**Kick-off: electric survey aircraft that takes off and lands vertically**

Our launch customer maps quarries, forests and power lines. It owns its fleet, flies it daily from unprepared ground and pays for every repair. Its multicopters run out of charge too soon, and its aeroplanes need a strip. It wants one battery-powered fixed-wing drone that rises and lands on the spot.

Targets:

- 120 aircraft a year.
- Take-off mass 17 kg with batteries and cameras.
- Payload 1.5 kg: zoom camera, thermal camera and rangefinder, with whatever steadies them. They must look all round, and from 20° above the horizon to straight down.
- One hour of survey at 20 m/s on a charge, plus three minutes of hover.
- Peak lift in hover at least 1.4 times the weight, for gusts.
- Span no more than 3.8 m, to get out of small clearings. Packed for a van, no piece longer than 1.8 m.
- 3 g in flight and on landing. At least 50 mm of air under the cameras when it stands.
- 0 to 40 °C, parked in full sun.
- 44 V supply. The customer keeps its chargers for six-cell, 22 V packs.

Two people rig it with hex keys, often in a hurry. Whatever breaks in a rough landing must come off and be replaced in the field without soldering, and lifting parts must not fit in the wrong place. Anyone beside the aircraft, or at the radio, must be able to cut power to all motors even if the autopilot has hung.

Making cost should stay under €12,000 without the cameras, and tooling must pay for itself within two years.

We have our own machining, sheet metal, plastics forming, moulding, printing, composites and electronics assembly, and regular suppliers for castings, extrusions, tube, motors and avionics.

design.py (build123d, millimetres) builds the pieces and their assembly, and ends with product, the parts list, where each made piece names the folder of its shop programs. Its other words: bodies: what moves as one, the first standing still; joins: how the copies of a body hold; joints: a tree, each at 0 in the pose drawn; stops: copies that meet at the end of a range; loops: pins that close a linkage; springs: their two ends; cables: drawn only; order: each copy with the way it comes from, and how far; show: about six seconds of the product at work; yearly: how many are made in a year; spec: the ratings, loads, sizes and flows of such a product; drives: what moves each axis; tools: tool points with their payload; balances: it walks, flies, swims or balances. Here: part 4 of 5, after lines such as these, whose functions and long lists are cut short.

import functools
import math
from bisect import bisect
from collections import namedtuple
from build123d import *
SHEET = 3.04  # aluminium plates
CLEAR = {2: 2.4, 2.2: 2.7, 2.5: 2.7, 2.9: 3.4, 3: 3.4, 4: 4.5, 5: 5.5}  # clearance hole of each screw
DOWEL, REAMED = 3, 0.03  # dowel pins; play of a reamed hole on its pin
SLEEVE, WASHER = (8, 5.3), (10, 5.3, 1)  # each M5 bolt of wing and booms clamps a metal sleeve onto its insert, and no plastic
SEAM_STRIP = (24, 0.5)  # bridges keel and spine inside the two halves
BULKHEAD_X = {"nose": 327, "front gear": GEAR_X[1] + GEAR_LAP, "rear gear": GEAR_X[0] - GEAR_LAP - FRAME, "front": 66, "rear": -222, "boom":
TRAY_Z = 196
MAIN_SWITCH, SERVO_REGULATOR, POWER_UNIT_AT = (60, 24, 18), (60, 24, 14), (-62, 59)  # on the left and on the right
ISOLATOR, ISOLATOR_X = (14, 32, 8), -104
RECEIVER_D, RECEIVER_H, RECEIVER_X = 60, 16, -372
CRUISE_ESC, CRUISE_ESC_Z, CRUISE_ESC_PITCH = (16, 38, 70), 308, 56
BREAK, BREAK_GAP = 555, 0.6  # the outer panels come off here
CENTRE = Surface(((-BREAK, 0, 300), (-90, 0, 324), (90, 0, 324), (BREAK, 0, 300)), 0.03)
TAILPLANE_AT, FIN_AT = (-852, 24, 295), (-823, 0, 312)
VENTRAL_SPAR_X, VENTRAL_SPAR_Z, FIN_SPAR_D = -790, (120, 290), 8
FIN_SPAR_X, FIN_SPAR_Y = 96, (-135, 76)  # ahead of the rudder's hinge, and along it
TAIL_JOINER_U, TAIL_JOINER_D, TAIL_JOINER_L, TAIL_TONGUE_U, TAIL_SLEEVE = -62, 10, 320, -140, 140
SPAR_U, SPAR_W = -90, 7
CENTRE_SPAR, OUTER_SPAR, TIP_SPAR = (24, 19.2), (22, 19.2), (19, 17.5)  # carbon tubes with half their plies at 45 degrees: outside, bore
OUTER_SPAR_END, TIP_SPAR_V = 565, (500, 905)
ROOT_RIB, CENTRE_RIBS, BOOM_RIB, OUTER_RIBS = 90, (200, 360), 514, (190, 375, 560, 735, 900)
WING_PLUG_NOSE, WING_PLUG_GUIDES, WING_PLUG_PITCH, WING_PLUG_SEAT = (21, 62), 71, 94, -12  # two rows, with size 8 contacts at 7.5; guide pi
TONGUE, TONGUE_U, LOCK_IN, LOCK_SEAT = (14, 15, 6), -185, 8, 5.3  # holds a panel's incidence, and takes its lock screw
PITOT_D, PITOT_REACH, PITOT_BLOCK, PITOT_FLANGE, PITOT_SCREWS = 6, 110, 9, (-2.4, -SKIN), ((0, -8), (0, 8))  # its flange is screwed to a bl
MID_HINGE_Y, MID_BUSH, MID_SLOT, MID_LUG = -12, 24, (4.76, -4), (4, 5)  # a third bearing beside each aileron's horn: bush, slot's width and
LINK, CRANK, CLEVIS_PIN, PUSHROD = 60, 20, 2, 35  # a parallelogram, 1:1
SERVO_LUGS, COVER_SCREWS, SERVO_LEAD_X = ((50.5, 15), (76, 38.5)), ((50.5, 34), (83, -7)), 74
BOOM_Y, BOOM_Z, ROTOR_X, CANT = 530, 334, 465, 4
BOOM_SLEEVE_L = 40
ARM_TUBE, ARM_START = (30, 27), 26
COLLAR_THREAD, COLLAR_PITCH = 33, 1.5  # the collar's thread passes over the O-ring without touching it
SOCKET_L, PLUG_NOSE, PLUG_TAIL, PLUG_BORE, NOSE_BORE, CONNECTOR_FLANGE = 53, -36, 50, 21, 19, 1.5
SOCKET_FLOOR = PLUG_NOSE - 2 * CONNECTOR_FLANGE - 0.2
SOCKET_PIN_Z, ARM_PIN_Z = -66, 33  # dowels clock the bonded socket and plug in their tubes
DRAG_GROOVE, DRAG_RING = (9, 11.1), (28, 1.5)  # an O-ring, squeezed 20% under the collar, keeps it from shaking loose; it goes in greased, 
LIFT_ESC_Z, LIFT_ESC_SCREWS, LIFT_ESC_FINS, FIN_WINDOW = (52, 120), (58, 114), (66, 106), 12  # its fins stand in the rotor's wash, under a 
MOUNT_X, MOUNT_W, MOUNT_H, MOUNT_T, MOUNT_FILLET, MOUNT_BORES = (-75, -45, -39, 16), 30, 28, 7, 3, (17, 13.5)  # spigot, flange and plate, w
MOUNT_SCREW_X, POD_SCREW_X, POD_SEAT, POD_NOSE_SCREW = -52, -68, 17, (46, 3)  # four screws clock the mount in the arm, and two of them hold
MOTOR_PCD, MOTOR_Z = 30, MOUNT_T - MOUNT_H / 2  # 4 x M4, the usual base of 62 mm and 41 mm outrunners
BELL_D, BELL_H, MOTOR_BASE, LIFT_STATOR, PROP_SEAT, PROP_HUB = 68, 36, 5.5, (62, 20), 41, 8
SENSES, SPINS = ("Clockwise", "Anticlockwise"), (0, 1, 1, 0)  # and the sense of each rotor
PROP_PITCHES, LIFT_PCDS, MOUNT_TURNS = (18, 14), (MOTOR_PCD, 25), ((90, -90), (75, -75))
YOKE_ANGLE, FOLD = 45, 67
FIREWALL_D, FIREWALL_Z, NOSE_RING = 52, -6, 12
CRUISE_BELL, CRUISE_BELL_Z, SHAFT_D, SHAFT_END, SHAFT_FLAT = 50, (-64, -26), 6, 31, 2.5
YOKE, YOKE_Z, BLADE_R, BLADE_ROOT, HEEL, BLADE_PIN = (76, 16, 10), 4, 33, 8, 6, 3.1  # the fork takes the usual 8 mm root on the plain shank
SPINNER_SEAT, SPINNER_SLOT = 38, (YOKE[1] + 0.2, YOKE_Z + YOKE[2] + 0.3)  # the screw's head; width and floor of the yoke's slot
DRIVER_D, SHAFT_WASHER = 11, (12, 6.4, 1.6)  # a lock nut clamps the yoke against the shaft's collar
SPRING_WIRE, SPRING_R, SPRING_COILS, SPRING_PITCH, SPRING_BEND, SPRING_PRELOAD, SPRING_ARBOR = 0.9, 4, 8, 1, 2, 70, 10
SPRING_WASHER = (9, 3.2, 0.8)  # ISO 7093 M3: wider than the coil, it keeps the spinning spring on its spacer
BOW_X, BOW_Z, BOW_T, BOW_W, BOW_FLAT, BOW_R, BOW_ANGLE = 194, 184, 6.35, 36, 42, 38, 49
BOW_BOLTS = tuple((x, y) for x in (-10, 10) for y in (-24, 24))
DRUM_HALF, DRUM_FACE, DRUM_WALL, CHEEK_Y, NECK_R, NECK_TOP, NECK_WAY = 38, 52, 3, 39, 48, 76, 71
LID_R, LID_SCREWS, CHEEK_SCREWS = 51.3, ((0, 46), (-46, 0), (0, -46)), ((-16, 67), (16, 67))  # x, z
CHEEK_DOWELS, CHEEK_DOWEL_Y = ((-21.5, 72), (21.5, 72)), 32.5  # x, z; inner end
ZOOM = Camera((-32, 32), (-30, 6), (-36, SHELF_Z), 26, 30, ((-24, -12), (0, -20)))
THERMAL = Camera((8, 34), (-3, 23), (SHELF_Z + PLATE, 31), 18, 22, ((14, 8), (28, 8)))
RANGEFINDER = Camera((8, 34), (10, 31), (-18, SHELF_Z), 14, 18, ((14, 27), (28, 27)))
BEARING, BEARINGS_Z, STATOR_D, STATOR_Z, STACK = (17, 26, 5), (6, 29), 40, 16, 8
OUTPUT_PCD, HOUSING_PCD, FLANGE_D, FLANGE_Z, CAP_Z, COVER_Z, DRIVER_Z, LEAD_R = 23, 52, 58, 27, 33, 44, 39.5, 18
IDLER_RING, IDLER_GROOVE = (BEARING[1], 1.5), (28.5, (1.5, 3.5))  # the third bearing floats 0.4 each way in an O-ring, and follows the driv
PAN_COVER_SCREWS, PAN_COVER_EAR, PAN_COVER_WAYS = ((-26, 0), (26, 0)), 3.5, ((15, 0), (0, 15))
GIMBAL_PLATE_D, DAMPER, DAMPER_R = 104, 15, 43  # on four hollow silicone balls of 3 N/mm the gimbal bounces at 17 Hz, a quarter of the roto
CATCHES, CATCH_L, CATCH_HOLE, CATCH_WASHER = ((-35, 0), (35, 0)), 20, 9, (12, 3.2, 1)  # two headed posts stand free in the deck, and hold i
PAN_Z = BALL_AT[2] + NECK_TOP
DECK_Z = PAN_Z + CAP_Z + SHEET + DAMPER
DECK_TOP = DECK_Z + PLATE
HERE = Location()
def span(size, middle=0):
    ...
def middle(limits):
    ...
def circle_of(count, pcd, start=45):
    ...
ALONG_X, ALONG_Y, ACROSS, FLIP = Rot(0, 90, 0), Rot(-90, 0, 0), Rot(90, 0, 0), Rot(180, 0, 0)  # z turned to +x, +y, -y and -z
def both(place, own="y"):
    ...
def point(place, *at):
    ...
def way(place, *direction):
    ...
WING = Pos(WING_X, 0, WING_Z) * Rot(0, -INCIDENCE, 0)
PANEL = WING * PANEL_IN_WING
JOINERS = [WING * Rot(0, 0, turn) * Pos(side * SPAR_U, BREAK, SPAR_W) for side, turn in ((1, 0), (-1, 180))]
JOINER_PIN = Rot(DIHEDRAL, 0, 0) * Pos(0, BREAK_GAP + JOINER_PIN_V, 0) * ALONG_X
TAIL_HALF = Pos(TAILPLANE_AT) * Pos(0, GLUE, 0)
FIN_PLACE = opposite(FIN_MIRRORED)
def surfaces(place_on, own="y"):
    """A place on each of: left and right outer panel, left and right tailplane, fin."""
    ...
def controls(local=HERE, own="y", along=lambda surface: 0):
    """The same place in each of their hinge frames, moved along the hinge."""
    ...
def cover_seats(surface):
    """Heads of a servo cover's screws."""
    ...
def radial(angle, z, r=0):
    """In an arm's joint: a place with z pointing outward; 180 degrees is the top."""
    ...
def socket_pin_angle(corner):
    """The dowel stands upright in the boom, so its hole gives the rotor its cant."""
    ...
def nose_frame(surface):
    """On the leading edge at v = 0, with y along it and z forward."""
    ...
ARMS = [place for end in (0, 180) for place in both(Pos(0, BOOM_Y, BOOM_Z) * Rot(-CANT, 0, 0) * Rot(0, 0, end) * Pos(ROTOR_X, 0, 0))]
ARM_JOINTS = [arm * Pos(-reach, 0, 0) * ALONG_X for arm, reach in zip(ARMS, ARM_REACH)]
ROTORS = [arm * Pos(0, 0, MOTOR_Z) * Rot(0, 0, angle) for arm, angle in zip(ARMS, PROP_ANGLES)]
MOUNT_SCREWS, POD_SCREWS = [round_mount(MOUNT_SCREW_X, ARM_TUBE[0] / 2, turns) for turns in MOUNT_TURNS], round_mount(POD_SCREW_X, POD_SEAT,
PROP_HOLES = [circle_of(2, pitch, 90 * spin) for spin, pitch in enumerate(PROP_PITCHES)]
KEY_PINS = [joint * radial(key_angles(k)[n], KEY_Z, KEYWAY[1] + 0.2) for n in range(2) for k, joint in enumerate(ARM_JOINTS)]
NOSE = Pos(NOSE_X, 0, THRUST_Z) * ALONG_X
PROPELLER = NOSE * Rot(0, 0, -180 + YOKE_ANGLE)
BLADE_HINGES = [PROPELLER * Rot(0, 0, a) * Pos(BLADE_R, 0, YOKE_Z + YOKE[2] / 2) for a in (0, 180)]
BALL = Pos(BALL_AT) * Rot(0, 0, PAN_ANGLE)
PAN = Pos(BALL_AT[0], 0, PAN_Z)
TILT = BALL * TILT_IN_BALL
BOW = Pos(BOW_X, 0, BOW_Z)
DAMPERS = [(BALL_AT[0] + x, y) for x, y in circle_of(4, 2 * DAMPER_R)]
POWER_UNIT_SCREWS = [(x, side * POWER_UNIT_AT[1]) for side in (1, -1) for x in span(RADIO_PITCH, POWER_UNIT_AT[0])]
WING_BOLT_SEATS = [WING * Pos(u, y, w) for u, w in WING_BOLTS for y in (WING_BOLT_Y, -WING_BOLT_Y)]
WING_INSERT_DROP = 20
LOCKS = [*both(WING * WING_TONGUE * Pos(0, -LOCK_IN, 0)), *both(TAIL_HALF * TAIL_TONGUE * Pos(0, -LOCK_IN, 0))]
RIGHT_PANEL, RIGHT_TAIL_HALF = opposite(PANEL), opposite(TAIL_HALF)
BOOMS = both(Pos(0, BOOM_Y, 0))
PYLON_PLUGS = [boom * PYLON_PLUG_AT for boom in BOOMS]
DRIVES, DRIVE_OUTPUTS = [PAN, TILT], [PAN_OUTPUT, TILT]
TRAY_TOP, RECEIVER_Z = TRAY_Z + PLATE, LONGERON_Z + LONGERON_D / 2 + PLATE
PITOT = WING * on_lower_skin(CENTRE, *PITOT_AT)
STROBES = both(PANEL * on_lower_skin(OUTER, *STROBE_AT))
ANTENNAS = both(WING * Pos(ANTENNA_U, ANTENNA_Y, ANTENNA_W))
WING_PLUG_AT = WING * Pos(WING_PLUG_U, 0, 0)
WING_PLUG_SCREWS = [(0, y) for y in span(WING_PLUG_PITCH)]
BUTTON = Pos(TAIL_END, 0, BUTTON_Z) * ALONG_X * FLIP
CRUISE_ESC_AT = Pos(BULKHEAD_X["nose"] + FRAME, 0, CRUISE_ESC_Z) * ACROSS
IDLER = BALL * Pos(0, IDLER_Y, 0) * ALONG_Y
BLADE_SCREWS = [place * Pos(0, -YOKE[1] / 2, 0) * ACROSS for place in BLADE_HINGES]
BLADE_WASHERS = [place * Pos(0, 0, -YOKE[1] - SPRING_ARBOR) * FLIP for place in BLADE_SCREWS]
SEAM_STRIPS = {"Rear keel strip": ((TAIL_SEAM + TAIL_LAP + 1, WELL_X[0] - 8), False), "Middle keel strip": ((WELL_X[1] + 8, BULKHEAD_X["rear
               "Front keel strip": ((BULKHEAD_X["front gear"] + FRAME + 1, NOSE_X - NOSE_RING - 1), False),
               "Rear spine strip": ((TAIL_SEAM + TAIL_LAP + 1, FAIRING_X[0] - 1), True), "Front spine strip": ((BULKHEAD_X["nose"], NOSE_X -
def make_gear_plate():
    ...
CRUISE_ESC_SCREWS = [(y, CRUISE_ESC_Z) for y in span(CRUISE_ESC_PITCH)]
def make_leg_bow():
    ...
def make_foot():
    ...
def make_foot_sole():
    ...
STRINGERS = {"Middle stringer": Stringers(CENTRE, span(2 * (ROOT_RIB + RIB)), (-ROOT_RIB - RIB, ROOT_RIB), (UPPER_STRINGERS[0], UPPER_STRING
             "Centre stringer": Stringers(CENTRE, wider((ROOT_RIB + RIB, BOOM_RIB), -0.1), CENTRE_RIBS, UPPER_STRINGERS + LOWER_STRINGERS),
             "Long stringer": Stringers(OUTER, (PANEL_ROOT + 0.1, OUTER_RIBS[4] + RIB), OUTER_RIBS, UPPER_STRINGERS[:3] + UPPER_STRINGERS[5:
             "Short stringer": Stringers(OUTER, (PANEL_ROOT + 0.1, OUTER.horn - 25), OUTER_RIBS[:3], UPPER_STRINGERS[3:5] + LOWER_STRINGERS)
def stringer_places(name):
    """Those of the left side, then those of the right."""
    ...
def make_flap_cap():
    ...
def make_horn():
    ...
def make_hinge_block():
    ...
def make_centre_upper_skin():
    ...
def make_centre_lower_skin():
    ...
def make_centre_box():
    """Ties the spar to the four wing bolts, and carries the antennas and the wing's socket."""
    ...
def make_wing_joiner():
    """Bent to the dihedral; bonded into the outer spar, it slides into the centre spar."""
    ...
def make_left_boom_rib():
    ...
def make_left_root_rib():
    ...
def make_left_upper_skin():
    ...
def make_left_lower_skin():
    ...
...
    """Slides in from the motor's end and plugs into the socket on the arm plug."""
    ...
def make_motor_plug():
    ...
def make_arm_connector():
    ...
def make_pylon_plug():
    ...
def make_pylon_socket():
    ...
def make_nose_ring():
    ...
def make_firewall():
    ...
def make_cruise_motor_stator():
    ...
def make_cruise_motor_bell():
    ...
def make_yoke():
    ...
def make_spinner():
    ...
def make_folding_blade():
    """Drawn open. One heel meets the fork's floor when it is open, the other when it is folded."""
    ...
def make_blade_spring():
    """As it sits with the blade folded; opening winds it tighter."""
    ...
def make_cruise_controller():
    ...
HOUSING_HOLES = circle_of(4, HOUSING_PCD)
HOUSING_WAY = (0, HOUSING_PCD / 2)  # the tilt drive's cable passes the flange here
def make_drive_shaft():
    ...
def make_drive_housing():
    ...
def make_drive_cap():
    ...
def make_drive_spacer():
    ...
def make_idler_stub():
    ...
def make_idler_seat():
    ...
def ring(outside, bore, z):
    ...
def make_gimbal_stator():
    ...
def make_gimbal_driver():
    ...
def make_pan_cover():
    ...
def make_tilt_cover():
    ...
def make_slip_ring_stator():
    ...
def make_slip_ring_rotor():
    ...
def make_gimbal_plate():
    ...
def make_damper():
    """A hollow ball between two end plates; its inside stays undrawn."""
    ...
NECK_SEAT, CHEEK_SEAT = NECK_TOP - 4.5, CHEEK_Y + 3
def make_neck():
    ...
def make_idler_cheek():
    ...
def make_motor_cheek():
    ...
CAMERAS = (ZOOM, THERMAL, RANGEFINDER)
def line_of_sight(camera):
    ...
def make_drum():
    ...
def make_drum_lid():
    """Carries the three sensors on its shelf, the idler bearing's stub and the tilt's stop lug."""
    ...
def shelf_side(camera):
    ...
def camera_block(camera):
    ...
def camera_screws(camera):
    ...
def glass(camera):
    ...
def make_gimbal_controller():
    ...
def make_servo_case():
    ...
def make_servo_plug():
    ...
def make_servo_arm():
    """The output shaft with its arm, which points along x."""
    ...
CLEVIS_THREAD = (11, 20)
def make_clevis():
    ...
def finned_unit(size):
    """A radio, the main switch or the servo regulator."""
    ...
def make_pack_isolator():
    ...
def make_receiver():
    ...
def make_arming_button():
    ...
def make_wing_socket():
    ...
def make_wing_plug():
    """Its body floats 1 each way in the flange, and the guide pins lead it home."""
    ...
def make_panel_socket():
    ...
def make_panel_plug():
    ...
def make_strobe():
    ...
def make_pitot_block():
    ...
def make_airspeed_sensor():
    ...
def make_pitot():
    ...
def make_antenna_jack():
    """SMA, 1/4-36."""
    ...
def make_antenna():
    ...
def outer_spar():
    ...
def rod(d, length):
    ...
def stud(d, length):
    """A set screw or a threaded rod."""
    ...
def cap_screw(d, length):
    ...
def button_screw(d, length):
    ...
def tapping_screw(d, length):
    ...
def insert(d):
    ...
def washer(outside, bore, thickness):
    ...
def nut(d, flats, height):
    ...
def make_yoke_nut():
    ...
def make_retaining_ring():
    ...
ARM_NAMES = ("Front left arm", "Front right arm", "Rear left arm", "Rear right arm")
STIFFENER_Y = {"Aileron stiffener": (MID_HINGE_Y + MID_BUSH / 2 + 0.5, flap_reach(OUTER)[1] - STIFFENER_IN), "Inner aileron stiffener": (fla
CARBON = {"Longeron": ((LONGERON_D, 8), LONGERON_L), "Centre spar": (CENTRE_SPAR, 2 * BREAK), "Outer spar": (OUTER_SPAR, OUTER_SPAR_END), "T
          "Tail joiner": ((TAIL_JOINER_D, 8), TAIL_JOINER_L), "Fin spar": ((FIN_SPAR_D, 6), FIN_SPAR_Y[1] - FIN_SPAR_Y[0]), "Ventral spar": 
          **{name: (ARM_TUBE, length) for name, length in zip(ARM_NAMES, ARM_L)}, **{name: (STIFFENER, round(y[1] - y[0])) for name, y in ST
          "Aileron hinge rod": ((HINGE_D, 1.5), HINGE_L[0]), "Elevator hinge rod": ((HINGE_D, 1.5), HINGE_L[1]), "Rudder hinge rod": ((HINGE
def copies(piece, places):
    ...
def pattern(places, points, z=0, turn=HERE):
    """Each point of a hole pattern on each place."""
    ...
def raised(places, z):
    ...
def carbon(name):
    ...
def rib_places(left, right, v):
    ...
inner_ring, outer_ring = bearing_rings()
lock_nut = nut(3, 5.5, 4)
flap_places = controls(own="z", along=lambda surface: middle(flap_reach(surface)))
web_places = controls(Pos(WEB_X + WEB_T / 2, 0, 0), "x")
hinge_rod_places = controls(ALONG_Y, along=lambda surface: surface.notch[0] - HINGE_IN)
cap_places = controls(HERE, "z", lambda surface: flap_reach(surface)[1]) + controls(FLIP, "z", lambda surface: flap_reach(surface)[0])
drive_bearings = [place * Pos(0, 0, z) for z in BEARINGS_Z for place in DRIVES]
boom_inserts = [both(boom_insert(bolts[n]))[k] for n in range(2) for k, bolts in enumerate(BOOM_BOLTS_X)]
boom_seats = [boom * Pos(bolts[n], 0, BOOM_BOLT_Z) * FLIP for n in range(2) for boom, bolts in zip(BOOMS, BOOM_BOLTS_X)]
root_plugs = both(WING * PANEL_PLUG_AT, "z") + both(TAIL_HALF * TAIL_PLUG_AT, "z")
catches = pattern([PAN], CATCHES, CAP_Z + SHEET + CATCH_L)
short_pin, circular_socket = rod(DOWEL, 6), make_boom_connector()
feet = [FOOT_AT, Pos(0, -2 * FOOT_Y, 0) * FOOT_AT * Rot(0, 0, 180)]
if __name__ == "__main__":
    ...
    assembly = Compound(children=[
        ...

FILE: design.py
        Pos(POWER_UNIT_AT[0], -POWER_UNIT_AT[1], DECK_TOP) * finned_unit(SERVO_REGULATOR),  # Servo regulator-1
        *copies(cap_screw(3, 10), pattern([HERE], POWER_UNIT_SCREWS, DECK_TOP + 2)),  # Deck screw
        *copies(lock_nut, pattern([HERE], POWER_UNIT_SCREWS, DECK_Z, FLIP)),  # Deck nut
        Pos(ISOLATOR_X, 0, DECK_TOP) * make_pack_isolator(),  # Pack isolator-1
        Pos(RECEIVER_X, 0, RECEIVER_Z) * make_receiver(),  # Satellite receiver-1
        BUTTON * make_arming_button(),  # Arming button-1
        WING_PLUG_AT * make_wing_plug(),  # Wing plug-1
        *copies(button_screw(3, 8), pattern([WING_PLUG_AT], WING_PLUG_SCREWS, WING_PLUG_SEAT + 2)),  # Saddle screw
        *copies(insert(3), pattern([WING_PLUG_AT], WING_PLUG_SCREWS, WING_PLUG_SEAT)),  # Saddle insert
        # legs
        BOW * make_leg_bow(),  # Leg bow-1
        *copies(button_screw(5, 20), pattern([BOW], BOW_BOLTS, -BOW_T, FLIP)),  # Bow screw
        Pos(BOW_X, 0, TRAY_Z - BOW_T) * make_gear_plate(),  # Gear plate-1
        *copies(make_foot(), feet),  # Foot
        *copies(make_foot_sole(), feet),  # Foot sole
        # centre wing
        WING * make_centre_upper_skin(),  # Centre upper skin-1
        WING * make_centre_lower_skin(),  # Centre lower skin-1
        WING * make_centre_box(),  # Centre box-1
        WING * Pos(SPAR_U, -BREAK, SPAR_W) * ALONG_Y * carbon("Centre spar"),  # Centre spar-1
        WING * nose_frame(CENTRE) * make_centre_nose_strip(),  # Centre nose strip-1
        *copies(make_middle_stringer(), stringer_places("Middle stringer")),  # Middle stringer
        *copies(make_centre_stringer(), stringer_places("Centre stringer")),  # Centre stringer
        *copies(make_centre_root_rib(), rib_places(WING, WING, ROOT_RIB)),  # Centre root rib
        *copies(make_centre_rib_a(), rib_places(WING, WING, CENTRE_RIBS[0])),  # Centre rib A
        *copies(make_centre_rib_b(), rib_places(WING, WING, CENTRE_RIBS[1])),  # Centre rib B
        WING * make_left_boom_rib(),  # Left boom rib-1
        WING * make_right_boom_rib(),  # Right boom rib-1

        *copies(cap_screw(5, 30), raised(WING_BOLT_SEATS, WASHER[2])),  # Wing bolt
        *copies(washer(*WASHER), WING_BOLT_SEATS),  # Wing washer
        *copies(ring(*SLEEVE, (-WING_INSERT_DROP, 0)), WING_BOLT_SEATS),  # Wing bolt sleeve
        *[seat * Pos(0, 0, -WING_INSERT_DROP) * insert(5) for seat in WING_BOLT_SEATS],  # Wing insert
        WING_PLUG_AT * make_wing_socket(),  # Wing socket-1
        *copies(make_panel_socket(), root_plugs),  # Panel socket
        *copies(make_pylon_socket(), PYLON_PLUGS),  # Pylon socket
        *copies(make_antenna_jack(), ANTENNAS),  # Antenna jack
        *copies(make_antenna(), ANTENNAS),  # Antenna
        PITOT * make_airspeed_sensor(),  # Airspeed sensor-1
        PITOT * make_pitot(),  # Pitot probe-1
        PITOT * make_pitot_block(),  # Pitot block-1
        *copies(tapping_screw(2.9, 9.5), pattern([PITOT], PITOT_SCREWS, PITOT_FLANGE[0], FLIP)),  # Pitot screw
        # outer panels
        PANEL * make_left_upper_skin(),  # Left upper skin-1
        PANEL * make_left_lower_skin(),  # Left lower skin-1
        RIGHT_PANEL * make_right_upper_skin(),  # Right upper skin-1
        RIGHT_PANEL * make_right_lower_skin(),  # Right lower skin-1
        PANEL * make_left_root_rib(),  # Left root rib-1
        RIGHT_PANEL * make_right_root_rib(),  # Right root rib-1
        PANEL * make_left_wing_tip(),  # Left wing tip-1
        RIGHT_PANEL * make_right_wing_tip(),  # Right wing tip-1
        surfaces(nose_frame)[0] * make_left_nose_strip(),  # Left nose strip-1
        surfaces(nose_frame)[1] * make_right_nose_strip(),  # Right nose strip-1
        *copies(make_long_stringer(), stringer_places("Long stringer")),  # Long stringer
        *copies(make_short_stringer(), stringer_places("Short stringer")),  # Short stringer
        *copies(make_outer_rib_a(), rib_places(PANEL, RIGHT_PANEL, OUTER_RIBS[0])),  # Outer rib A
        *copies(make_outer_rib_b(), rib_places(PANEL, RIGHT_PANEL, OUTER_RIBS[1])),  # Outer rib B
        *copies(make_outer_rib_c(), rib_places(PANEL, RIGHT_PANEL, OUTER_RIBS[2])),  # Outer rib C
        *copies(make_outer_rib_d(), rib_places(PANEL, RIGHT_PANEL, OUTER_RIBS[3])),  # Outer rib D
        *copies(make_outer_rib_e(), rib_places(PANEL, RIGHT_PANEL, OUTER_RIBS[4])),  # Outer rib E
        *copies(outer_spar(), both(PANEL * Pos(SPAR_U, 0, SPAR_W) * ALONG_Y)),  # Outer spar
        *copies(carbon("Tip spar"), both(PANEL * Pos(SPAR_U, TIP_SPAR_V[0], SPAR_W) * ALONG_Y)),  # Tip spar
        *copies(make_wing_joiner(), JOINERS),  # Wing joiner
        *copies(rod(DOWEL, OUTER_SPAR[0]), [joiner * JOINER_PIN * Pos(0, 0, -OUTER_SPAR[0] / 2) for joiner in JOINERS]),  # Joiner pin
        *copies(make_panel_plug(), root_plugs),  # Panel plug
        *copies(make_strobe(), STROBES),  # Strobe
        *[lock * Pos(0, 0, LOCK_SEAT) * button_screw(3, 8) for lock in LOCKS],  # Lock screw
        *[lock * Pos(0, 0, TONGUE[2] / 2) * insert(3) for lock in LOCKS],  # Lock insert
        # tail
        HERE * make_tail_cone(),  # Tail cone-1
        HERE * make_ventral_fin(),  # Ventral fin-1
        Pos(VENTRAL_SPAR_X, 0, VENTRAL_SPAR_Z[0]) * carbon("Ventral spar"),  # Ventral spar-1
        HERE * make_tail_shoe(),  # Tail shoe-1
        Pos(TAILPLANE_AT[0] + TAIL_JOINER_U, -TAIL_JOINER_L / 2, TAILPLANE_AT[2]) * ALONG_Y * carbon("Tail joiner"),  # Tail joiner-1
        TAIL_HALF * make_left_tailplane_upper_skin(),  # Left tailplane upper skin-1
        TAIL_HALF * make_left_tailplane_lower_skin(),  # Left tailplane lower skin-1
        RIGHT_TAIL_HALF * make_right_tailplane_upper_skin(),  # Right tailplane upper skin-1
        RIGHT_TAIL_HALF * make_right_tailplane_lower_skin(),  # Right tailplane lower skin-1
        TAIL_HALF * make_left_tailplane_root(),  # Left tailplane root-1
        RIGHT_TAIL_HALF * make_right_tailplane_root(),  # Right tailplane root-1
        *copies(make_tailplane_tip(), both(TAIL_HALF, "z")),  # Tailplane tip
        *copies(make_tailplane_nose_strip(), surfaces(nose_frame, "x")[2:4]),  # Tailplane nose strip
        surfaces(nose_frame, "x")[4] * make_fin_nose_strip(),  # Fin nose strip-1
        FIN_PLACE * make_fin_left_skin(),  # Fin left skin-1
        FIN_PLACE * make_fin_right_skin(),  # Fin right skin-1
        FIN_PLACE * make_fin_root(),  # Fin root-1
        FIN_PLACE * make_fin_tip(),  # Fin tip-1
        controls(Pos(FIN_SPAR_X, FIN_SPAR_Y[0], 0) * ALONG_Y)[4] * carbon("Fin spar"),  # Fin spar-1
        # control surfaces
        *copies(make_aileron(), flap_places[:2]),  # Aileron
        *copies(carbon("Aileron stiffener"), controls(Pos(0.3, STIFFENER_Y["Aileron stiffener"][0], 0) * ALONG_Y)[:2]),  # Aileron stiffener
        *copies(carbon("Inner aileron stiffener"), controls(Pos(0.3, STIFFENER_Y["Inner aileron stiffener"][0], 0) * ALONG_Y)[:2]),  # Inner aileron stiffener
        *copies(make_aileron_bush(), controls(Pos(0, MID_HINGE_Y, 0))[:2]),  # Aileron bush
        *copies(make_hinge_lug(), controls(Pos(0, MID_HINGE_Y, 0))[:2]),  # Hinge lug
        *copies(make_elevator(), flap_places[2:4]),  # Elevator
        flap_places[4] * make_rudder(),  # Rudder-1
        *copies(make_aileron_spar(), web_places[:2]),  # Aileron spar
        *copies(make_elevator_spar(), web_places[2:4]),  # Elevator spar
        web_places[4] * make_rudder_spar(),  # Rudder spar-1
        *copies(carbon("Aileron hinge rod"), hinge_rod_places[:2]),  # Aileron hinge rod
        *copies(carbon("Elevator hinge rod"), hinge_rod_places[2:4]),  # Elevator hinge rod
        hinge_rod_places[4] * carbon("Rudder hinge rod"),  # Rudder hinge rod-1
        *copies(make_flap_cap(), cap_places),  # Flap cap
        *copies(make_horn(), controls()),  # Horn
        *copies(make_hinge_block(), controls(HERE, "z", lambda surface: surface.notch[0])),  # Hinge block
        PANEL * make_left_aileron_servo_frame(),  # Left aileron servo frame-1
        RIGHT_PANEL * make_right_aileron_servo_frame(),  # Right aileron servo frame-1
        TAIL_HALF * make_left_elevator_servo_frame(),  # Left elevator servo frame-1
        RIGHT_TAIL_HALF * make_right_elevator_servo_frame(),  # Right elevator servo frame-1
        FIN_PLACE * make_rudder_servo_frame(),  # Rudder servo frame-1
        PANEL * make_left_aileron_servo_cover(),  # Left aileron servo cover-1
        RIGHT_PANEL * make_right_aileron_servo_cover(),  # Right aileron servo cover-1
        TAIL_HALF * make_left_elevator_servo_cover(),  # Left elevator servo cover-1
        RIGHT_TAIL_HALF * make_right_elevator_servo_cover(),  # Right elevator servo cover-1
        FIN_PLACE * make_rudder_servo_cover(),  # Rudder servo cover-1
        *copies(tapping_screw(2.2, 9.5), [place for k in range(2) for place in surfaces(lambda surface: cover_seats(surface)[k])]),  # Cover screw
        *copies(make_servo_case(), controls(own="z")),  # Servo case
        *copies(make_servo_plug(), controls(own="z")),  # Servo plug
        *copies(make_servo_arm(), controls(Pos(LINK, 0, 0) * ALONG_X, "z")),  # Servo arm
        *copies(tapping_screw(2.2, 6.5), [place for x, y in SERVO_LUGS for place in controls(Pos(x, y, -1) * FLIP)]),  # Servo screw
        *copies(make_clevis(), controls(Pos(0, 0, -CRANK)) + controls(Pos(LINK, 0, -CRANK) * Rot(0, 0, 180))),  # Clevis
        *copies(rod(CLEVIS_PIN, 6), [place for x in (0, LINK) for place in controls(Pos(x, -3, -CRANK) * ALONG_Y)]),  # Clevis pin
        *copies(stud(2.5, PUSHROD), controls(Pos((LINK + PUSHROD) / 2, 0, -CRANK) * ALONG_X)),  # Pushrod
        *copies(nut(2.5, 5, 2), controls(Pos(CLEVIS_THREAD[1], 0, -CRANK) * ALONG_X) + controls(Pos(LINK - CLEVIS_THREAD[1], 0, -CRANK) * ALONG_X * FLIP)),  # Jam nut
        # booms
        BOOMS[0] * make_left_pylon(),  # Left pylon-1
        BOOMS[1] * make_right_pylon(),  # Right pylon-1
        BOOMS[0] * Pos(0, 0, BOOM_Z) * make_left_boom_tube(),  # Left boom tube-1
        BOOMS[1] * Pos(0, 0, BOOM_Z) * make_right_boom_tube(),  # Right boom tube-1
        *copies(button_screw(5, 50), raised(boom_seats, WASHER[2])),  # Boom bolt
        *copies(washer(*WASHER), boom_seats),  # Boom washer
        *copies(ring(*SLEEVE, (-BOOM_SLEEVE_L, 0)), boom_seats),  # Boom bolt sleeve
        *copies(insert(5), boom_inserts),  # Boom insert
        *copies(make_pylon_plug(), PYLON_PLUGS),  # Pylon plug
        ARM_JOINTS[0] * make_front_left_boom_socket(),  # Front left boom socket-1
        ARM_JOINTS[1] * make_front_right_boom_socket(),  # Front right boom socket-1
        ARM_JOINTS[2] * make_rear_left_boom_socket(),  # Rear left boom socket-1
        ARM_JOINTS[3] * make_rear_right_boom_socket(),  # Rear right boom socket-1
        *copies(short_pin, KEY_PINS),  # Key pin
        *copies(short_pin, [joint * radial(socket_pin_angle(k), SOCKET_PIN_Z, PLUG_BORE / 2) for k, joint in enumerate(ARM_JOINTS)]),  # Boom pin
        *copies(circular_socket, raised(ARM_JOINTS, SOCKET_FLOOR)),  # Boom connector
        ARM_JOINTS[0] * make_front_left_arm_plug(),  # Front left arm plug-1
        ARM_JOINTS[1] * make_front_right_arm_plug(),  # Front right arm plug-1
        ARM_JOINTS[2] * make_rear_left_arm_plug(),  # Rear left arm plug-1
        ARM_JOINTS[3] * make_rear_right_arm_plug(),  # Rear right arm plug-1
        *copies(make_arm_connector(), raised(ARM_JOINTS, PLUG_NOSE)),  # Arm connector
        *copies(circular_socket, raised(ARM_JOINTS, PLUG_TAIL)),  # Controller connector
        *copies(rod(DOWEL, ARM_TUBE[0]), pattern(ARM_JOINTS, [(0, -ARM_TUBE[0] / 2)], ARM_PIN_Z, ALONG_Y)),  # Arm pin
        *copies(o_ring(*DRAG_RING), raised(ARM_JOINTS, middle(DRAG_GROOVE))),  # Collar ring
        *copies(make_collar(), ARM_JOINTS),  # Collar
        ARM_JOINTS[0] * arm_tube(0),  # Front left arm-1
        ARM_JOINTS[1] * arm_tube(1),  # Front right arm-1
        ARM_JOINTS[2] * arm_tube(2),  # Rear left arm-1
        ARM_JOINTS[3] * arm_tube(3),  # Rear right arm-1
        *copies(make_lift_controller(), ARM_JOINTS),  # Lift controller
        *copies(button_screw(3, 6), [joint * radial(180, z, ARM_TUBE[0] / 2) for z in LIFT_ESC_SCREWS for joint in ARM_JOINTS]),  # Lift controller screw
        *copies(make_motor_plug(), raised(ARM_JOINTS, LIFT_ESC_Z[1])),  # Motor plug
        *copies(make_clockwise_motor_mount(), ARMS[::3]),  # Clockwise motor mount
        *copies(make_anticlockwise_motor_mount(), ARMS[1:3]),  # Anticlockwise motor mount
        *copies(make_pod_top(), ARMS),  # Pod top
        *copies(make_pod_bottom(), ARMS),  # Pod bottom
        *copies(button_screw(3, 6), [arm * MOUNT_SCREWS[spin][n] for n in range(2) for spin, arm in zip(SPINS, ARMS)]),  # Mount screw
        *copies(button_screw(3, 8), [arm * seat for seat in POD_SCREWS for arm in ARMS]),  # Pod screw
        *copies(tapping_screw(2.9, 9.5), pattern(ARMS, [(POD_NOSE_SCREW[0], 0)], POD_NOSE_SCREW[1])),  # Pod nose screw
        *copies(lift_motor_base(0), raised(ARMS[::3], MOTOR_Z)),  # Clockwise motor base
        *copies(lift_motor_base(1), raised(ARMS[1:3], MOTOR_Z)),  # Anticlockwise motor base
        *copies(make_lift_motor_stator(), raised(ARMS[::3], MOTOR_Z)),  # Clockwise motor stator
        *copies(make_lift_motor_stator(), raised(ARMS[1:3], MOTOR_Z)),  # Anticlockwise motor stator
        *copies(button_screw(4, 12), [arm * Pos(*circle_of(4, LIFT_PCDS[spin])[n], -MOUNT_H / 2) * FLIP for n in range(4) for spin, arm in zip(SPINS, ARMS)]),  # Lift motor screw
        *copies(lift_motor_bell(0), ROTORS[::3]),  # Clockwise motor bell
        *copies(lift_motor_bell(1), ROTORS[1:3]),  # Anticlockwise motor bell
        *copies(make_clockwise_propeller(), raised(ROTORS[::3], PROP_SEAT + PROP_HUB / 2)),  # Clockwise propeller
        *copies(make_anticlockwise_propeller(), raised(ROTORS[1:3], PROP_SEAT + PROP_HUB / 2)),  # Anticlockwise propeller
        *copies(make_propeller_plate(), raised(ROTORS, PROP_SEAT + PROP_HUB)),  # Propeller plate
        *copies(cap_screw(3, 16), [rotor * Pos(*PROP_HOLES[spin][n], PROP_SEAT + PROP_HUB + SHEET) for n in range(2) for spin, rotor in zip(SPINS, ROTORS)]),  # Propeller screw
        # cruise drive
        HERE * make_nose_ring(),  # Nose ring-1
        NOSE * Pos(0, 0, FIREWALL_Z) * make_firewall(),  # Firewall-1
        NOSE * make_cruise_motor_stator(),  # Cruise motor stator-1
        *copies(button_screw(4, 8), pattern([NOSE], circle_of(4, MOTOR_PCD), FIREWALL_Z + SHEET)),  # Cruise motor screw
        PROPELLER * make_cruise_motor_bell(),  # Cruise motor bell-1
        PROPELLER * make_yoke(),  # Yoke-1
        PROPELLER * Pos(0, SHAFT_FLAT + 5, YOKE_Z + YOKE[2] / 2) * ALONG_Y * stud(4, 5),  # Yoke set screw-1
        PROPELLER * Pos(0, 0, YOKE_Z + YOKE[2]) * washer(*SHAFT_WASHER),  # Yoke washer-1
        PROPELLER * Pos(0, 0, YOKE_Z + YOKE[2] + SHAFT_WASHER[2]) * make_yoke_nut(),  # Yoke nut-1
        PROPELLER * make_spinner(),  # Spinner-1
        PROPELLER * Pos(0, 0, SPINNER_SEAT) * cap_screw(3, 16),  # Spinner screw-1
        *copies(make_folding_blade(), [hinge * Rot(0, FOLD, 0) for hinge in BLADE_HINGES]),  # Folding blade
        *copies(cap_screw(3, 35), BLADE_SCREWS),  # Blade screw
        *copies(ring(6, 3.2, (-SPRING_ARBOR, 0)), raised(BLADE_SCREWS, -YOKE[1])),  # Blade spacer
        *copies(make_blade_spring(), BLADE_HINGES),  # Blade spring
        *copies(washer(*SPRING_WASHER), BLADE_WASHERS),  # Blade washer
        *copies(lock_nut, raised(BLADE_WASHERS, SPRING_WASHER[2])),  # Blade nut
        CRUISE_ESC_AT * make_cruise_controller(),  # Cruise controller-1
        *copies(button_screw(3, 10), [Pos(BULKHEAD_X["nose"], y, z) * ALONG_X * FLIP for y, z in CRUISE_ESC_SCREWS]),  # Controller screw
        # camera gimbal
        PAN * Pos(0, 0, CAP_Z) * make_gimbal_plate(),  # Gimbal plate-1
        *copies(make_damper(), pattern([HERE], DAMPERS, DECK_Z - DAMPER)),  # Damper
        *copies(button_screw(4, 8), pattern([HERE], DAMPERS, DECK_TOP)),  # Damper screw
        *copies(nut(4, 7, 5), pattern([HERE], DAMPERS, PAN_Z + CAP_Z, FLIP)),  # Damper nut
        *copies(ring(6, 3.2, (-CATCH_L, 0)), catches),  # Safety post
        *copies(washer(*CATCH_WASHER), catches),  # Safety washer
        *copies(button_screw(3, 25), raised(catches, CATCH_WASHER[2])),  # Safety screw
        *copies(make_drive_housing(), DRIVES),  # Drive housing
        *copies(make_drive_cap(), DRIVES),  # Drive cap
        *copies(make_drive_shaft(), DRIVE_OUTPUTS),  # Drive shaft
        *copies(make_gimbal_stator(), raised(DRIVES, STATOR_Z)),  # Gimbal stator
        *copies(ring(24.7, BEARING[0], (STATOR_Z, STATOR_Z + STACK)), DRIVES),  # Gimbal rotor
        *copies(make_drive_spacer(), [place * Pos(0, 0, z) for z in (BEARINGS_Z[0] + BEARING[2], STATOR_Z + STACK) for place in DRIVES]),  # Drive spacer
        *copies(inner_ring, drive_bearings + [IDLER]),  # Bearing inner ring
        *copies(outer_ring, drive_bearings + [IDLER]),  # Bearing outer ring
        *copies(make_retaining_ring(), DRIVES),  # Retaining ring
        *copies(ring(26, BEARING[0], (35.5, 38)), DRIVES),  # Encoder ring
        *copies(make_gimbal_driver(), DRIVES),  # Gimbal driver
        *copies(ring(CLEAR[2.5], 2.2, (0, 6)), [*pattern(DRIVES, [(LEAD_R - 0.5, 0)], FLANGE_Z + 1), TILT * Pos(*HOUSING_WAY, FLANGE_Z)]),  # Lead sleeve
        PAN * make_pan_cover(),  # Pan cover-1
        *copies(cap_screw(2.5, 6), pattern([PAN], PAN_COVER_SCREWS, CAP_Z + SHEET + PAN_COVER_EAR)),  # Pan cover screw
        TILT * make_tilt_cover(),  # Tilt cover-1
        PAN * make_slip_ring_stator(),  # Slip ring stator-1
        PAN * make_slip_ring_rotor(),  # Slip ring rotor-1
        *copies(cap_screw(2.5, 10), pattern([PAN], HOUSING_HOLES, FLANGE_Z, FLIP)),  # Pan screw
        *copies(tapping_screw(2.2, 16), pattern([TILT], HOUSING_HOLES, CAP_Z + 2)),  # Tilt screw
        BALL * make_neck(),  # Neck-1
        *copies(cap_screw(3, 8), pattern([BALL], circle_of(4, OUTPUT_PCD), NECK_SEAT, FLIP)),  # Neck screw
        BALL * make_motor_cheek(),  # Motor cheek-1
        BALL * make_idler_cheek(),  # Idler cheek-1
        *copies(tapping_screw(2.9, 13), [BALL * Pos(x, side * CHEEK_SEAT, z) * Rot(-90 * side, 0, 0) for side in (1, -1) for x, z in CHEEK_SCREWS]),  # Cheek screw
        *copies(rod(DOWEL, 10), [BALL * Pos(x, side * CHEEK_DOWEL_Y, z) * Rot(-90 * side, 0, 0) for side in (1, -1) for x, z in CHEEK_DOWELS]),  # Cheek dowel
        BALL * make_drum(),  # Drum-1
        *copies(button_screw(3, 6), pattern([TILT], circle_of(4, OUTPUT_PCD), -DRUM_WALL, FLIP)),  # Drum screw
        BALL * make_drum_lid(),  # Drum lid-1
        *copies(tapping_screw(2.2, 9.5), [BALL * Pos(x, DRUM_HALF, z) * ALONG_Y for x, z in LID_SCREWS]),  # Lid screw
        IDLER * make_idler_stub(),  # Idler stub-1
        IDLER * make_idler_seat(),  # Idler seat-1
        IDLER * Pos(0, 0, middle(IDLER_GROOVE[1])) * o_ring(*IDLER_RING),  # Idler ring-1
        BALL * camera_block(ZOOM),  # Zoom camera-1
        BALL * camera_block(THERMAL),  # Thermal camera-1
        BALL * camera_block(RANGEFINDER),  # Rangefinder-1
        *copies(cap_screw(2, 6), [place for camera in CAMERAS for place in camera_screws(camera)]),  # Camera screw
        BALL * line_of_sight(ZOOM) * glass(ZOOM),  # Zoom window-1
        BALL * line_of_sight(THERMAL) * glass(THERMAL),  # Thermal window-1
        BALL * line_of_sight(RANGEFINDER) * glass(RANGEFINDER),  # Rangefinder window-1
        BALL * make_gimbal_controller(),  # Gimbal controller-1
    ])


# ================================================================ product

WHITE, BLACK, ANODISED = "white paint", "black paint", "#18181a anodised"
HANDS = ("Left", "Right")
ROTOR_NAMES = ("front left rotor", "front right rotor", "rear left rotor", "rear right rotor")
CONTROL_NAMES = ("left aileron", "right aileron", "left elevator", "right elevator", "rudder")
CONTROL_RANGES = (20, 20, 25, 25, 25)
FLAPS = ("Aileron-1", "Aileron-2", "Elevator-1", "Elevator-2", "Rudder-1")
SKINS = [(f"{hand} upper skin", f"{hand} lower skin") for hand in HANDS] + [(f"{hand} tailplane upper skin", f"{hand} tailplane lower skin") for hand in HANDS] + [("Fin left skin", "Fin right skin")]
TIPS = ("Left wing tip-1", "Right wing tip-1", "Tailplane tip-1", "Tailplane tip-2", "Fin tip-1")
ROOTS = ("Left root rib-1", "Right root rib-1", "Left tailplane root-1", "Right tailplane root-1", "Fin root-1")
PROPELLERS = ("Clockwise propeller-1", "Anticlockwise propeller-1", "Anticlockwise propeller-2", "Clockwise propeller-2")
ARM_TUBES = [f"{name}-1" for name in ARM_NAMES]
ARM_PLUGS, BOOM_SOCKETS = ([name.capitalize().replace("rotor", piece) for name in ROTOR_NAMES] for piece in ("arm plug", "boom socket"))
NOSE_STRIPS = ("Left nose strip-1", "Right nose strip-1", "Tailplane nose strip-1", "Tailplane nose strip-2", "Fin nose strip-1")
BULKHEADS = [f"{name.capitalize()} bulkhead" for name in BULKHEAD_X]
UP, DOWN, FORE, AFT, LEFT, RIGHT = [0, 0, 1], [0, 0, -1], [1, 0, 0], [-1, 0, 0], [0, 1, 0], [0, -1, 0]


def every(name, count):
    return [f"{name}-{n + 1}" for n in range(count)]


def own(name, k, of=0, count=1):
    """The copies that belong to the k-th of several like groups."""
    return [f"{name}-{k + 1 + n * of}" for n in range(count)]


def handed(piece, k):
    """The copy at the k-th rotor of a piece with a clockwise and an anticlockwise version."""
    return f"{SENSES[SPINS[k]]} {piece}-{k // 2 + 1}"


def of_flap(k, what):
    return FLAPS[k].replace("-", f" {what}-")


def servo_piece(k, what):
    return f"{CONTROL_NAMES[k].capitalize()} servo {what}"


def made(material, finish, *names, **more):
    return {name: {"folder": name.lower().replace(" ", "_"), "material": material, "finish": finish, **more} for name in names}


def standard(size, *names):
    return {name: {"bought": size} for name in names}


def bought(name, material, finish, grams, **more):
    return {"bought": name, "material": material, "finish": finish, "grams": grams, **more}


def thread(d, pitch, z, places=((0, 0),), male=False, at=HERE):
    return [{"male": male, "d": d, "pitch": pitch, "from": point(at, x, y, z[0]), "to": point(at, x, y, z[1])} for x, y in places]


def carbon_tube(name):
    (outside, bore), length = CARBON[name]
    grams = round(math.pi / 4 * (outside ** 2 - bore ** 2) * length * 0.00155, 1)
    arm = name.endswith(" arm")
    extras = f", glass-lined, slotted and drilled for the {SENSES[SPINS[ARM_NAMES.index(name)]].lower()} mount, white" if arm else ", cross-drilled" * (name == "Outer spar")
    return bought(f"carbon tube {outside} x {bore} x {length}{extras}", "carbon fibre", WHITE if arm else "black plastic", grams)


def laminate_strip(name):
    (first, last), _ = SEAM_STRIPS[name]
    return bought("glass laminate strip {} x {} x {}".format(*SEAM_STRIP, last - first), "FR4", "white plastic", round(math.prod(SEAM_STRIP) * (last - first) * 0.00185, 1))


def stringers_of(name, k, side):
    """The copies of one kind in the left (0) or right (1) wing, on its upper (1) or lower (-1) skin."""
    fractions = STRINGERS[name].fractions
    return [f"{name}-{k * len(fractions) + n + 1}" for n, fraction in enumerate(fractions) if fraction * side > 0]


def panel_stringers(k, side):
    return stringers_of("Long stringer", k, side) + stringers_of("Short stringer", k, side)


def centre_stringers(side):
    return stringers_of("Centre stringer", 0, side) + stringers_of("Centre stringer", 1, side)


def in_aileron(k):
    return [f"{name}-{k + 1}" for name in ("Aileron bush", *STIFFENER_Y) if k < 2]


def sensor(name, camera, grams):
    face = camera.z[0] if shelf_side(camera) > 0 else camera.z[1]
    return bought(name, "aluminium", BLACK, grams, threads=thread(2, 0.4, (face, face + 4.5 * shelf_side(camera)), camera.screws))


LIFT_MOTORS = [f"brushless outrunner motor 6220, 170 rpm/V, 44 V, 1.45 N m rated, 2.2 N m peak, base holes on {pcd}, propeller holes {pitch} apart" for pcd, pitch in zip(LIFT_PCDS, PROP_PITCHES)]
CRUISE_MOTOR = "brushless outrunner motor 4130, 220 rpm/V, 44 V, 1.6 N m peak"
SERVO, GIMBAL_MOTOR = "thin wing servo 30 x 10 x 30, 7.4 V, 2 A at stall, 1 N m, plug-in lead", "frameless torque motor 40 x 8, bore 17, 24 V, 0.1 N m"
SLIP_RING = "capsule slip ring 12.4 mm, 12 ways, 2 A"

PIECES = {
    **made("PC-ABS", WHITE, "Left shell", "Right shell", "Centre upper skin", "Centre lower skin", *(name for pair in SKINS for name in pair), "Aileron", "Elevator"),
    **made("PC-ABS", "white plastic", "Centre nose strip", "Left nose strip", "Right nose strip"),
    **made("PA12", WHITE, "Wing fairing", "Hatch", "Door", "Camera well", "Gear block", "Tail cone", "Ventral fin", "Left wing tip", "Right wing tip", "Tailplane tip", "Fin tip", "Rudder", "Left pylon", "Right pylon", "Pod top", "Pod bottom",
           *(servo_piece(k, "cover") for k in range(5))),
    **made("PA12", "white plastic", "Hatch post", "Door frame", "Wing saddle", "Battery stop", "Centre box", "Left boom rib", "Right boom rib", "Left root rib", "Right root rib", "Left tailplane root", "Right tailplane root", "Fin root",
           "Flap cap", "Horn", "Hinge block", "Nose ring", "Pan cover", *(servo_piece(k, "frame") for k in range(5)),
           "Rear pack stop", "Front pack stop", "Pitot block", "Tailplane nose strip", "Fin nose strip", "Aileron bush", "Hinge lug"),
    **made("PA12", BLACK, "Foot", "Neck", "Motor cheek", "Idler cheek", "Drum", "Drum lid", "Tilt cover"),
    **made("plywood", "plywood", *BULKHEADS, *STRINGERS, "Centre root rib", "Centre rib A", "Centre rib B", *(f"Outer rib {letter}" for letter in "ABCDE"), "Aileron spar", "Elevator spar", "Rudder spar"),
    **made("phenolic laminate", "black plastic", "Deck", "Battery tray", "Receiver shelf"),
    **made("rubber EPDM", "black rubber", "Foot sole", "Tail shoe"),
    **made("foam", "dark grey foam", "Foam pad"),
    **made("FR4", "green plastic", "Power board"),
    **made("aluminium 6061-T6", "aluminium", "Left boom tube", "Right boom tube", *ARM_PLUGS, "Clockwise motor mount", "Anticlockwise motor mount", "Firewall", "Yoke", "Spinner", "Drive spacer", "Idler stub", "Idler seat"),
    **made("aluminium 7075-T6", "aluminium", "Gear plate"), **made("aluminium 7075-T6", ANODISED, "Leg bow", "Wing joiner"),
    **made("stainless spring steel 301", "stainless steel", "Blade spring", flexible=True),
    **made("aluminium 6061-T6", ANODISED, "Propeller plate", "Drive housing", "Drive cap"),
    **made("aluminium 6061-T6", "aluminium", *BOOM_SOCKETS, threads=thread(COLLAR_THREAD, COLLAR_PITCH, (0, -12), male=True)),
    **made("aluminium 6061-T6", ANODISED, "Collar", threads=thread(COLLAR_THREAD, COLLAR_PITCH, (-14, 0))),
    **made("aluminium 6061-T6", "aluminium", "Drive shaft", "Gimbal plate"),
    **{name: carbon_tube(name) for name in CARBON}, **{name: laminate_strip(name) for name in SEAM_STRIPS},
    **standard("ISO7380 M3x6", "Drum screw", "Mount screw", "Lift controller screw"), **standard("ISO7380 M3x8", "Door screw", "Lock screw", "Pod screw", "Saddle screw"),
    **standard("ISO7380 M3x10", "Controller screw"), **standard("ISO7380 M3x12", "Hatch screw"), **standard("ISO7380 M3x25", "Safety screw"),
    **standard("ISO7380 M4x8", "Cruise motor screw", "Damper screw"), **standard("ISO7380 M4x12", "Lift motor screw"), **standard("ISO7380 M5x20", "Bow screw"), **standard("ISO7380 M5x50", "Boom bolt"),
    **standard("ISO4762 M2x6", "Camera screw"), **standard("ISO4762 M2.5x6", "Pan cover screw"), **standard("ISO4762 M2.5x10", "Pan screw"), **standard("ISO4762 M3x8", "Neck screw"), **standard("ISO4762 M3x10", "Radio screw", "Deck screw"),
    **standard("ISO4762 M3x12", "Bulkhead screw"), **standard("ISO4762 M3x16", "Propeller screw", "Spinner screw"), **standard("ISO4762 M3x18", "Board screw"), **standard("ISO4762 M3x35", "Blade screw"),

    **standard("ISO4762 M5x30", "Wing bolt"), **standard("ISO7089 M5", "Wing washer", "Boom washer"), **standard("ISO7089 M6", "Yoke washer"), **standard("ISO7040 M6", "Yoke nut"),
    **standard("TAPPING 2.2x6.5", "Servo screw"), **standard("TAPPING 2.2x9.5", "Cover screw", "Lid screw"), **standard("TAPPING 2.2x16", "Tilt screw"), **standard("TAPPING 2.9x13", "Cheek screw"),
    **standard("TAPPING 2.9x9.5", "Pitot screw", "Pod nose screw"),
    **standard("INSERT M3x6", "Hatch insert", "Door insert", "Lock insert", "Saddle insert"), **standard("INSERT M5x8", "Wing insert", "Boom insert"),
    **standard("ISO10511 M3", "Board nut", "Radio nut", "Deck nut", "Bulkhead nut", "Blade nut"), **standard("ISO10511 M4", "Damper nut"), **standard("ORING {}x{}".format(*DRAG_RING), "Collar ring"),
    **standard("ISO2338 2x6", "Clevis pin"), **standard("ISO2338 3x6", "Key pin", "Boom pin"), **standard("ISO2338 3x10", "Cheek dowel"), **standard("ISO2338 3x22", "Joiner pin"),
    **standard("ISO2338 3x30", "Arm pin"), **standard("ORING {}x{}".format(*IDLER_RING), "Idler ring"), **standard("ISO4026 M4x5", "Yoke set screw"), **standard("ROD M2.5x35", "Pushrod"),
    **standard("ISO4032 M2.5", "Jam nut"),
    **standard("BEARING 6803", "Bearing inner ring", "Bearing outer ring"),
    **{f"{sense} motor base": bought(LIFT_MOTORS[spin], "aluminium", ANODISED, 50, threads=thread(4, 0.7, (0, MOTOR_BASE), circle_of(4, LIFT_PCDS[spin]))) for spin, sense in enumerate(SENSES)},
    **{f"{sense} motor stator": bought(LIFT_MOTORS[spin], "copper", "copper", 215) for spin, sense in enumerate(SENSES)},
    **{f"{sense} motor bell": bought(LIFT_MOTORS[spin], "steel", ANODISED, 125, threads=thread(3, 0.5, (PROP_SEAT, PROP_SEAT - 7), PROP_HOLES[spin])) for spin, sense in enumerate(SENSES)},
    "Clockwise propeller": bought("carbon propeller 22 x 7.2 inch, clockwise", "carbon fibre", "black plastic", 55),
    "Anticlockwise propeller": bought("carbon propeller 22 x 7.2 inch, anticlockwise", "carbon fibre", "black plastic", 55),
    "Lift controller": bought("sealed motor controller for 27 mm tubes, 52 V, 60 A, with propeller parking", "aluminium", BLACK, 60,
                              threads=[tapped for z in LIFT_ESC_SCREWS for tapped in thread(3, 0.5, (ARM_TUBE[1] / 2, 7.5), at=radial(180, z))]),
    "Motor plug": bought("keyed plug 13 mm, 3 x 60 A and 3 signal contacts", "PA6", "black plastic", 4),
    "Pylon plug": bought("keyed blind-mate plug with floating contacts, 4 x 60 A and 4 signal", "PA6", "black plastic", 9),
    "Pylon socket": bought("keyed blind-mate socket, 4 x 60 A and 4 signal contacts", "PA6", "black plastic", 12),
    **{name: bought("keyed circular socket 21 mm, 2 x 60 A and 2 signal contacts", "PA6", "black plastic", 12) for name in ("Boom connector", "Controller connector")},
    "Arm connector": bought("keyed circular plug 19 mm, 2 x 60 A and 2 signal contacts", "PA6", "black plastic", 11),
    "Cruise motor stator": bought(CRUISE_MOTOR, "copper", "copper", 240, threads=thread(4, 0.7, (FIREWALL_Z, FIREWALL_Z - 7), circle_of(4, MOTOR_PCD))),
    "Cruise motor bell": bought(CRUISE_MOTOR, "steel", ANODISED, 160, threads=thread(3, 0.5, (SHAFT_END, SHAFT_END - 11)) + thread(SHAFT_D, 1, (SHAFT_END - 6, YOKE_Z + YOKE[2]), male=True)),
    "Folding blade": bought("carbon folding propeller blade 19 x 10 inch, 8 mm root", "carbon fibre", "black plastic", 22),
    "Cruise controller": bought("motor controller 52 V, 60 A, with brake and current limit", "aluminium", ANODISED, 85, threads=thread(3, 0.5, (0, 7), [(z, 0) for z in span(CRUISE_ESC_PITCH)], at=ALONG_X)),
    "Servo case": bought(SERVO, "aluminium", ANODISED, 24),
    "Servo arm": bought(SERVO, "aluminium", "aluminium", 3),
    "Servo plug": bought("three-pin servo plug, 2.54 pitch, 3 A", "PA6", "black plastic", 0.5),
    "Clevis": bought("clevis M2.5 for a 2 mm pin", "aluminium", "aluminium", 1, threads=thread(2.5, 0.45, CLEVIS_THREAD[::-1], at=ALONG_X)),
    "Battery": bought("lithium-ion pack 6S 22.2 V 25 Ah, 10 C, with protection board and thermistor", "lithium cell", "dark grey plastic", 2700),
    "Battery strap": bought("hook-and-loop strap with buckle 20 x 600", "webbing", "black fabric", 10, flexible=True),
    "Battery socket": bought("keyed anti-spark panel socket, 120 A, 240 A peak, with 4 signal contacts", "PA6", "black plastic", 20),
    "Battery plug": bought("keyed anti-spark plug, 120 A, 240 A peak, with 4 signal contacts", "PA6", "black plastic", 22),
    "Main fuse": bought("bolt-down fuse 200 A 58 V in a covered holder", "PA6", "black plastic", 25),
    "Main switch": bought("solid-state relay 60 V, 200 A, with soft start, current sensor and a 3 A fused standby output", "aluminium", ANODISED, 55),
    "Servo regulator": bought("twin redundant regulator, 60 V to 7.4 V, 2 x 12 A", "aluminium", ANODISED, 40),
    "Pack isolator": bought("two-channel data isolator, 1 kV, 5 V", "ABS", "black plastic", 5),
    "Wing bolt sleeve": bought(f"aluminium spacer 5.3 x 8 x {WING_INSERT_DROP}", "aluminium", "aluminium", 1.5),
    "Boom bolt sleeve": bought(f"aluminium spacer 5.3 x 8 x {BOOM_SLEEVE_L}", "aluminium", "aluminium", 3),
    "Blade spacer": bought(f"aluminium spacer 3.2 x 6 x {SPRING_ARBOR}", "aluminium", "aluminium", 0.55),
    "Blade washer": bought("large or penny washer ISO7093 M3, 9 x 0.8, zinc steel", "mild steel", "zinc steel", 0.35),
    "Safety post": bought(f"aluminium spacer 3.2 x 6 x {CATCH_L}", "aluminium", "aluminium", 1.1),
    "Safety washer": bought("mudguard washer 3.2 x 12 x 1", "stainless steel 304", "stainless steel", 0.8),
    "Board spacer": bought("spacer sleeve 3.2 x 6 x 8", "PA6", "white plastic", 0.2),
    "Autopilot": bought("autopilot with gyros, barometer and a 15 A servo rail, 5 V 3 W", "aluminium", "dark grey paint", 75),
    "Command radio": bought("command radio 900 MHz, 12 V 3 W", "aluminium", ANODISED, 60),
    "Video radio": bought("video radio 2.4 GHz, 12 V 6 W", "aluminium", ANODISED, 70),
    "Satellite receiver": bought("satellite receiver with compass, 5 V 1 W", "ABS", "black plastic", 50),
    "Arming button": bought("sealed latching arming and stop button, 12 mm barrel, 2 A", "stainless steel 304", "stainless steel", 6),
    "Wing plug": bought("floating blind-mate plug with guide pins, 8 x 45 A, 2 coaxial and 20 x 5 A contacts", "PA6", "black plastic", 45),
    "Wing socket": bought("keyed blind-mate socket, 8 x 45 A, 2 coaxial and 20 x 5 A contacts", "PA6", "black plastic", 45),
    "Panel plug": bought("blind-mate plug, 6 x 5 A", "PA6", "green plastic", 2),
    "Panel socket": bought("blind-mate socket, 6 x 5 A", "PA6", "green plastic", 2),
    "Antenna jack": bought("SMA bulkhead jack", "brass", "brass", 4, threads=thread(6.35, 0.706, (6, 0), male=True)),
    "Antenna": bought("rod antenna 210 mm, SMA", "TPE", "black plastic", 20, threads=thread(6.35, 0.706, (0, 6))),
    "Airspeed sensor": bought("airspeed sensor 5 V", "ABS", "black plastic", 6),
    "Pitot probe": bought("pitot-static probe 6 mm", "aluminium", "aluminium", 14),
    "Strobe": bought("LED strobe 7.4 V 1 W", "PC", "dark grey plastic", 9),
    "Damper": bought("hollow silicone damper ball 18 x 15, M4, 3 N/mm", "silicone", "black rubber", 5, threads=thread(4, 0.7, (-10, 0), male=True) + thread(4, 0.7, (DAMPER, DAMPER - 5.5))),
    "Gimbal stator": bought(GIMBAL_MOTOR, "copper", "copper", 60),
    "Gimbal rotor": bought(GIMBAL_MOTOR, "steel", "steel", 15),
    "Retaining ring": bought("spiral retaining ring 17", "spring steel", "steel", 0.7, flexible=True),
    "Encoder ring": bought("magnetic encoder ring 17 x 26", "ferrite", "dark grey plastic", 4),
    "Gimbal driver": bought("round motor driver 40 mm with absolute encoder, 24 V 1.5 A", "FR4", "green plastic", 6),
    "Lead sleeve": bought("PVC sleeve 2.7 x 2.2 x 6", "PVC", "white plastic", 0.03),
    "Slip ring stator": bought(SLIP_RING, "PA6", "black plastic", 6),
    "Slip ring rotor": bought(SLIP_RING, "PA6", "black plastic", 3),
    "Gimbal controller": bought("gimbal controller with gyro and video encoder, 24 V 3 W", "FR4", "green plastic", 12),
    "Zoom camera": sensor("block camera with 10 x zoom, 12 V 3 W", ZOOM, 125),
    "Thermal camera": sensor("thermal camera core 640 x 512, 5 V 1 W", THERMAL, 40),
    "Rangefinder": sensor("laser rangefinder module, 5 V 1 W", RANGEFINDER, 20),
    "Zoom window": bought("optical window 30 x 1.5", "glass", "clear", 2.7),
    "Thermal window": bought("germanium window 22 x 1.5", "glass", "dark grey plastic", 3),
    "Rangefinder window": bought("optical window 18 x 1.5", "glass", "clear", 1),
}


# ---------------------------------------------------------------- what moves

def cartridge_fixed(k):
    return [*own("Drive housing", k), *own("Drive cap", k), *own("Gimbal stator", k), *own("Bearing outer ring", k, 2, 2), *own("Gimbal driver", k), *own("Lead sleeve", k, 1, k + 1)]


def cartridge_turning(k):
    return [*own("Drive shaft", k), *own("Gimbal rotor", k), *own("Drive spacer", k, 2, 2), *own("Bearing inner ring", k, 2, 2), *own("Retaining ring", k), *own("Encoder ring", k)]


SENSORS, WINDOWS = ["Zoom camera-1", "Thermal camera-1", "Rangefinder-1"], ["Zoom window-1", "Thermal window-1", "Rangefinder window-1"]
BODIES = {
    "frame": ["Left shell-1"],
    **{name: [handed("motor bell", k), PROPELLERS[k], *own("Propeller plate", k), *own("Propeller screw", k, 4, 2)] for k, name in enumerate(ROTOR_NAMES)},
    "cruise propeller": ["Cruise motor bell-1", "Yoke-1", "Yoke set screw-1", "Spinner-1", "Spinner screw-1", "Yoke washer-1", "Yoke nut-1",
                         *(copy for piece in ("screw", "nut", "washer", "spacer", "spring") for copy in every(f"Blade {piece}", 2))],
    **{f"blade {k + 1}": own("Folding blade", k) for k in range(2)},
    **{name: [FLAPS[k], *own("Flap cap", k, 5, 2), *own("Horn", k), *in_aileron(k)] for k, name in enumerate(CONTROL_NAMES)},
    **{f"{name} servo": own("Servo arm", k) for k, name in enumerate(CONTROL_NAMES)},
    **{f"{name} link": [*own("Clevis", k, 5, 2), *own("Clevis pin", k, 5, 2), *own("Pushrod", k), *own("Jam nut", k, 5, 2)] for k, name in enumerate(CONTROL_NAMES)},
    "camera fork": [*cartridge_turning(0), "Slip ring rotor-1", "Neck-1", *every("Neck screw", 4), "Motor cheek-1", "Idler cheek-1", *every("Cheek screw", 4), *cartridge_fixed(1), "Tilt cover-1",
                    *every("Tilt screw", 4), *every("Cheek dowel", 4), "Idler seat-1", "Idler ring-1", "Bearing outer ring-5"],
    "camera drum": [*cartridge_turning(1), "Drum-1", *every("Drum screw", 4), "Drum lid-1", *every("Lid screw", 3), "Idler stub-1", "Bearing inner ring-5", *SENSORS, *every("Camera screw", 6), *WINDOWS, "Gimbal controller-1"],
}


def hinge(name, on, place, axis, at=(0, 0, 0), moves=None, **more):
    return {"name": name, "type": "hinge", "on": on, "moves": moves or name, "at": point(place, *at), "axis": way(place, *axis), **more}


HINGES = controls()
JOINTS = [
    *[hinge(name, "frame", ROTORS[k], UP) for k, name in enumerate(ROTOR_NAMES)],
    hinge("cruise propeller", "frame", PROPELLER, UP, after={"blade 1": FOLD, "blade 2": FOLD}),
    *[hinge(f"blade {k + 1}", "cruise propeller", place, RIGHT, range=[0, FOLD]) for k, place in enumerate(BLADE_HINGES)],  # spinning opens them, their springs fold them
    *[hinge(f"{name} servo", "frame", HINGES[k], LEFT, (LINK, 0, 0), range=[-CONTROL_RANGES[k], CONTROL_RANGES[k]]) for k, name in enumerate(CONTROL_NAMES)],
    *[hinge(f"{name} link", f"{name} servo", HINGES[k], LEFT, (LINK, 0, -CRANK)) for k, name in enumerate(CONTROL_NAMES)],
    *[hinge(name, "frame", HINGES[k], LEFT) for k, name in enumerate(CONTROL_NAMES)],
    hinge("pan", "frame", PAN, UP, moves="camera fork"),
    hinge("tilt", "camera fork", BALL, LEFT, moves="camera drum", range=[-30, 110]),
]
# At 19.5 kg hover takes 48 N and 1.38 N m a rotor at 4,100 rpm; peak thrust is 1.6 times the weight. The cruise propeller starts only in the air and is braked before landing
# Its controller limits the current to 37 A, which is 1.6 N m: 6,100 rpm standing, and 8,000 in fast flight, where the blades unload
DRIVE_LIST = [
    *[{"joint": name, "by": [handed("motor stator", k), handed("motor bell", k)], "rated": 1.45, "peak": 2.2, "speed": 5300 * 6} for k, name in enumerate(ROTOR_NAMES)],
    {"joint": "cruise propeller", "by": ["Cruise motor stator-1", "Cruise motor bell-1"], "rated": 1.0, "peak": 1.6, "speed": 8000 * 6},
    *[{"joint": f"{name} servo", "by": [*own("Servo case", k), *own("Servo arm", k)], "rated": 0.35, "peak": 1, "speed": 400} for k, name in enumerate(CONTROL_NAMES)],
    *[{"joint": name, "by": [*own("Gimbal stator", k), *own("Gimbal rotor", k)], "rated": 0.1, "peak": 0.28, "speed": 120} for k, name in enumerate(("pan", "tilt"))],
]


# ---------------------------------------------------------------- joins

def joined(how, piece, *others):
    return [[piece, other, how] for other in others]


def glued(piece, *others):
    return joined("glue", piece, *others)


def surface_joins(k):
    skins, web = [f"{name}-1" for name in SKINS[k]], of_flap(k, "spar")
    inside = [ROOTS[k], TIPS[k], NOSE_STRIPS[k], web, servo_piece(k, "frame-1")]
    return [*glued(skins[0], skins[1], *inside), *glued(skins[1], *inside), *glued(f"Hinge block-{k + 1}", web, of_flap(k, "hinge rod")), *glued(of_flap(k, "hinge rod"), TIPS[k]),
            *glued(FLAPS[k], *own("Flap cap", k, 5, 2), *own("Horn", k), *in_aileron(k)), *joined("press", ROOTS[k], *own("Lock insert", k, count=k < 4)),
            *glued(web, *own("Hinge lug", k, count=k < 2)), *glued(ROOTS[k], *own("Panel plug", k, count=k < 4)), *joined("press", f"Servo case-{k + 1}", f"Servo plug-{k + 1}"),
            *[[clevis, pin, "press"] for clevis, pin in zip(own("Clevis", k, 5, 2), own("Clevis pin", k, 5, 2))]]


def outer_ribs(k, letters="ABCDE"):
    return [f"Outer rib {letter}-{k + 1}" for letter in letters]
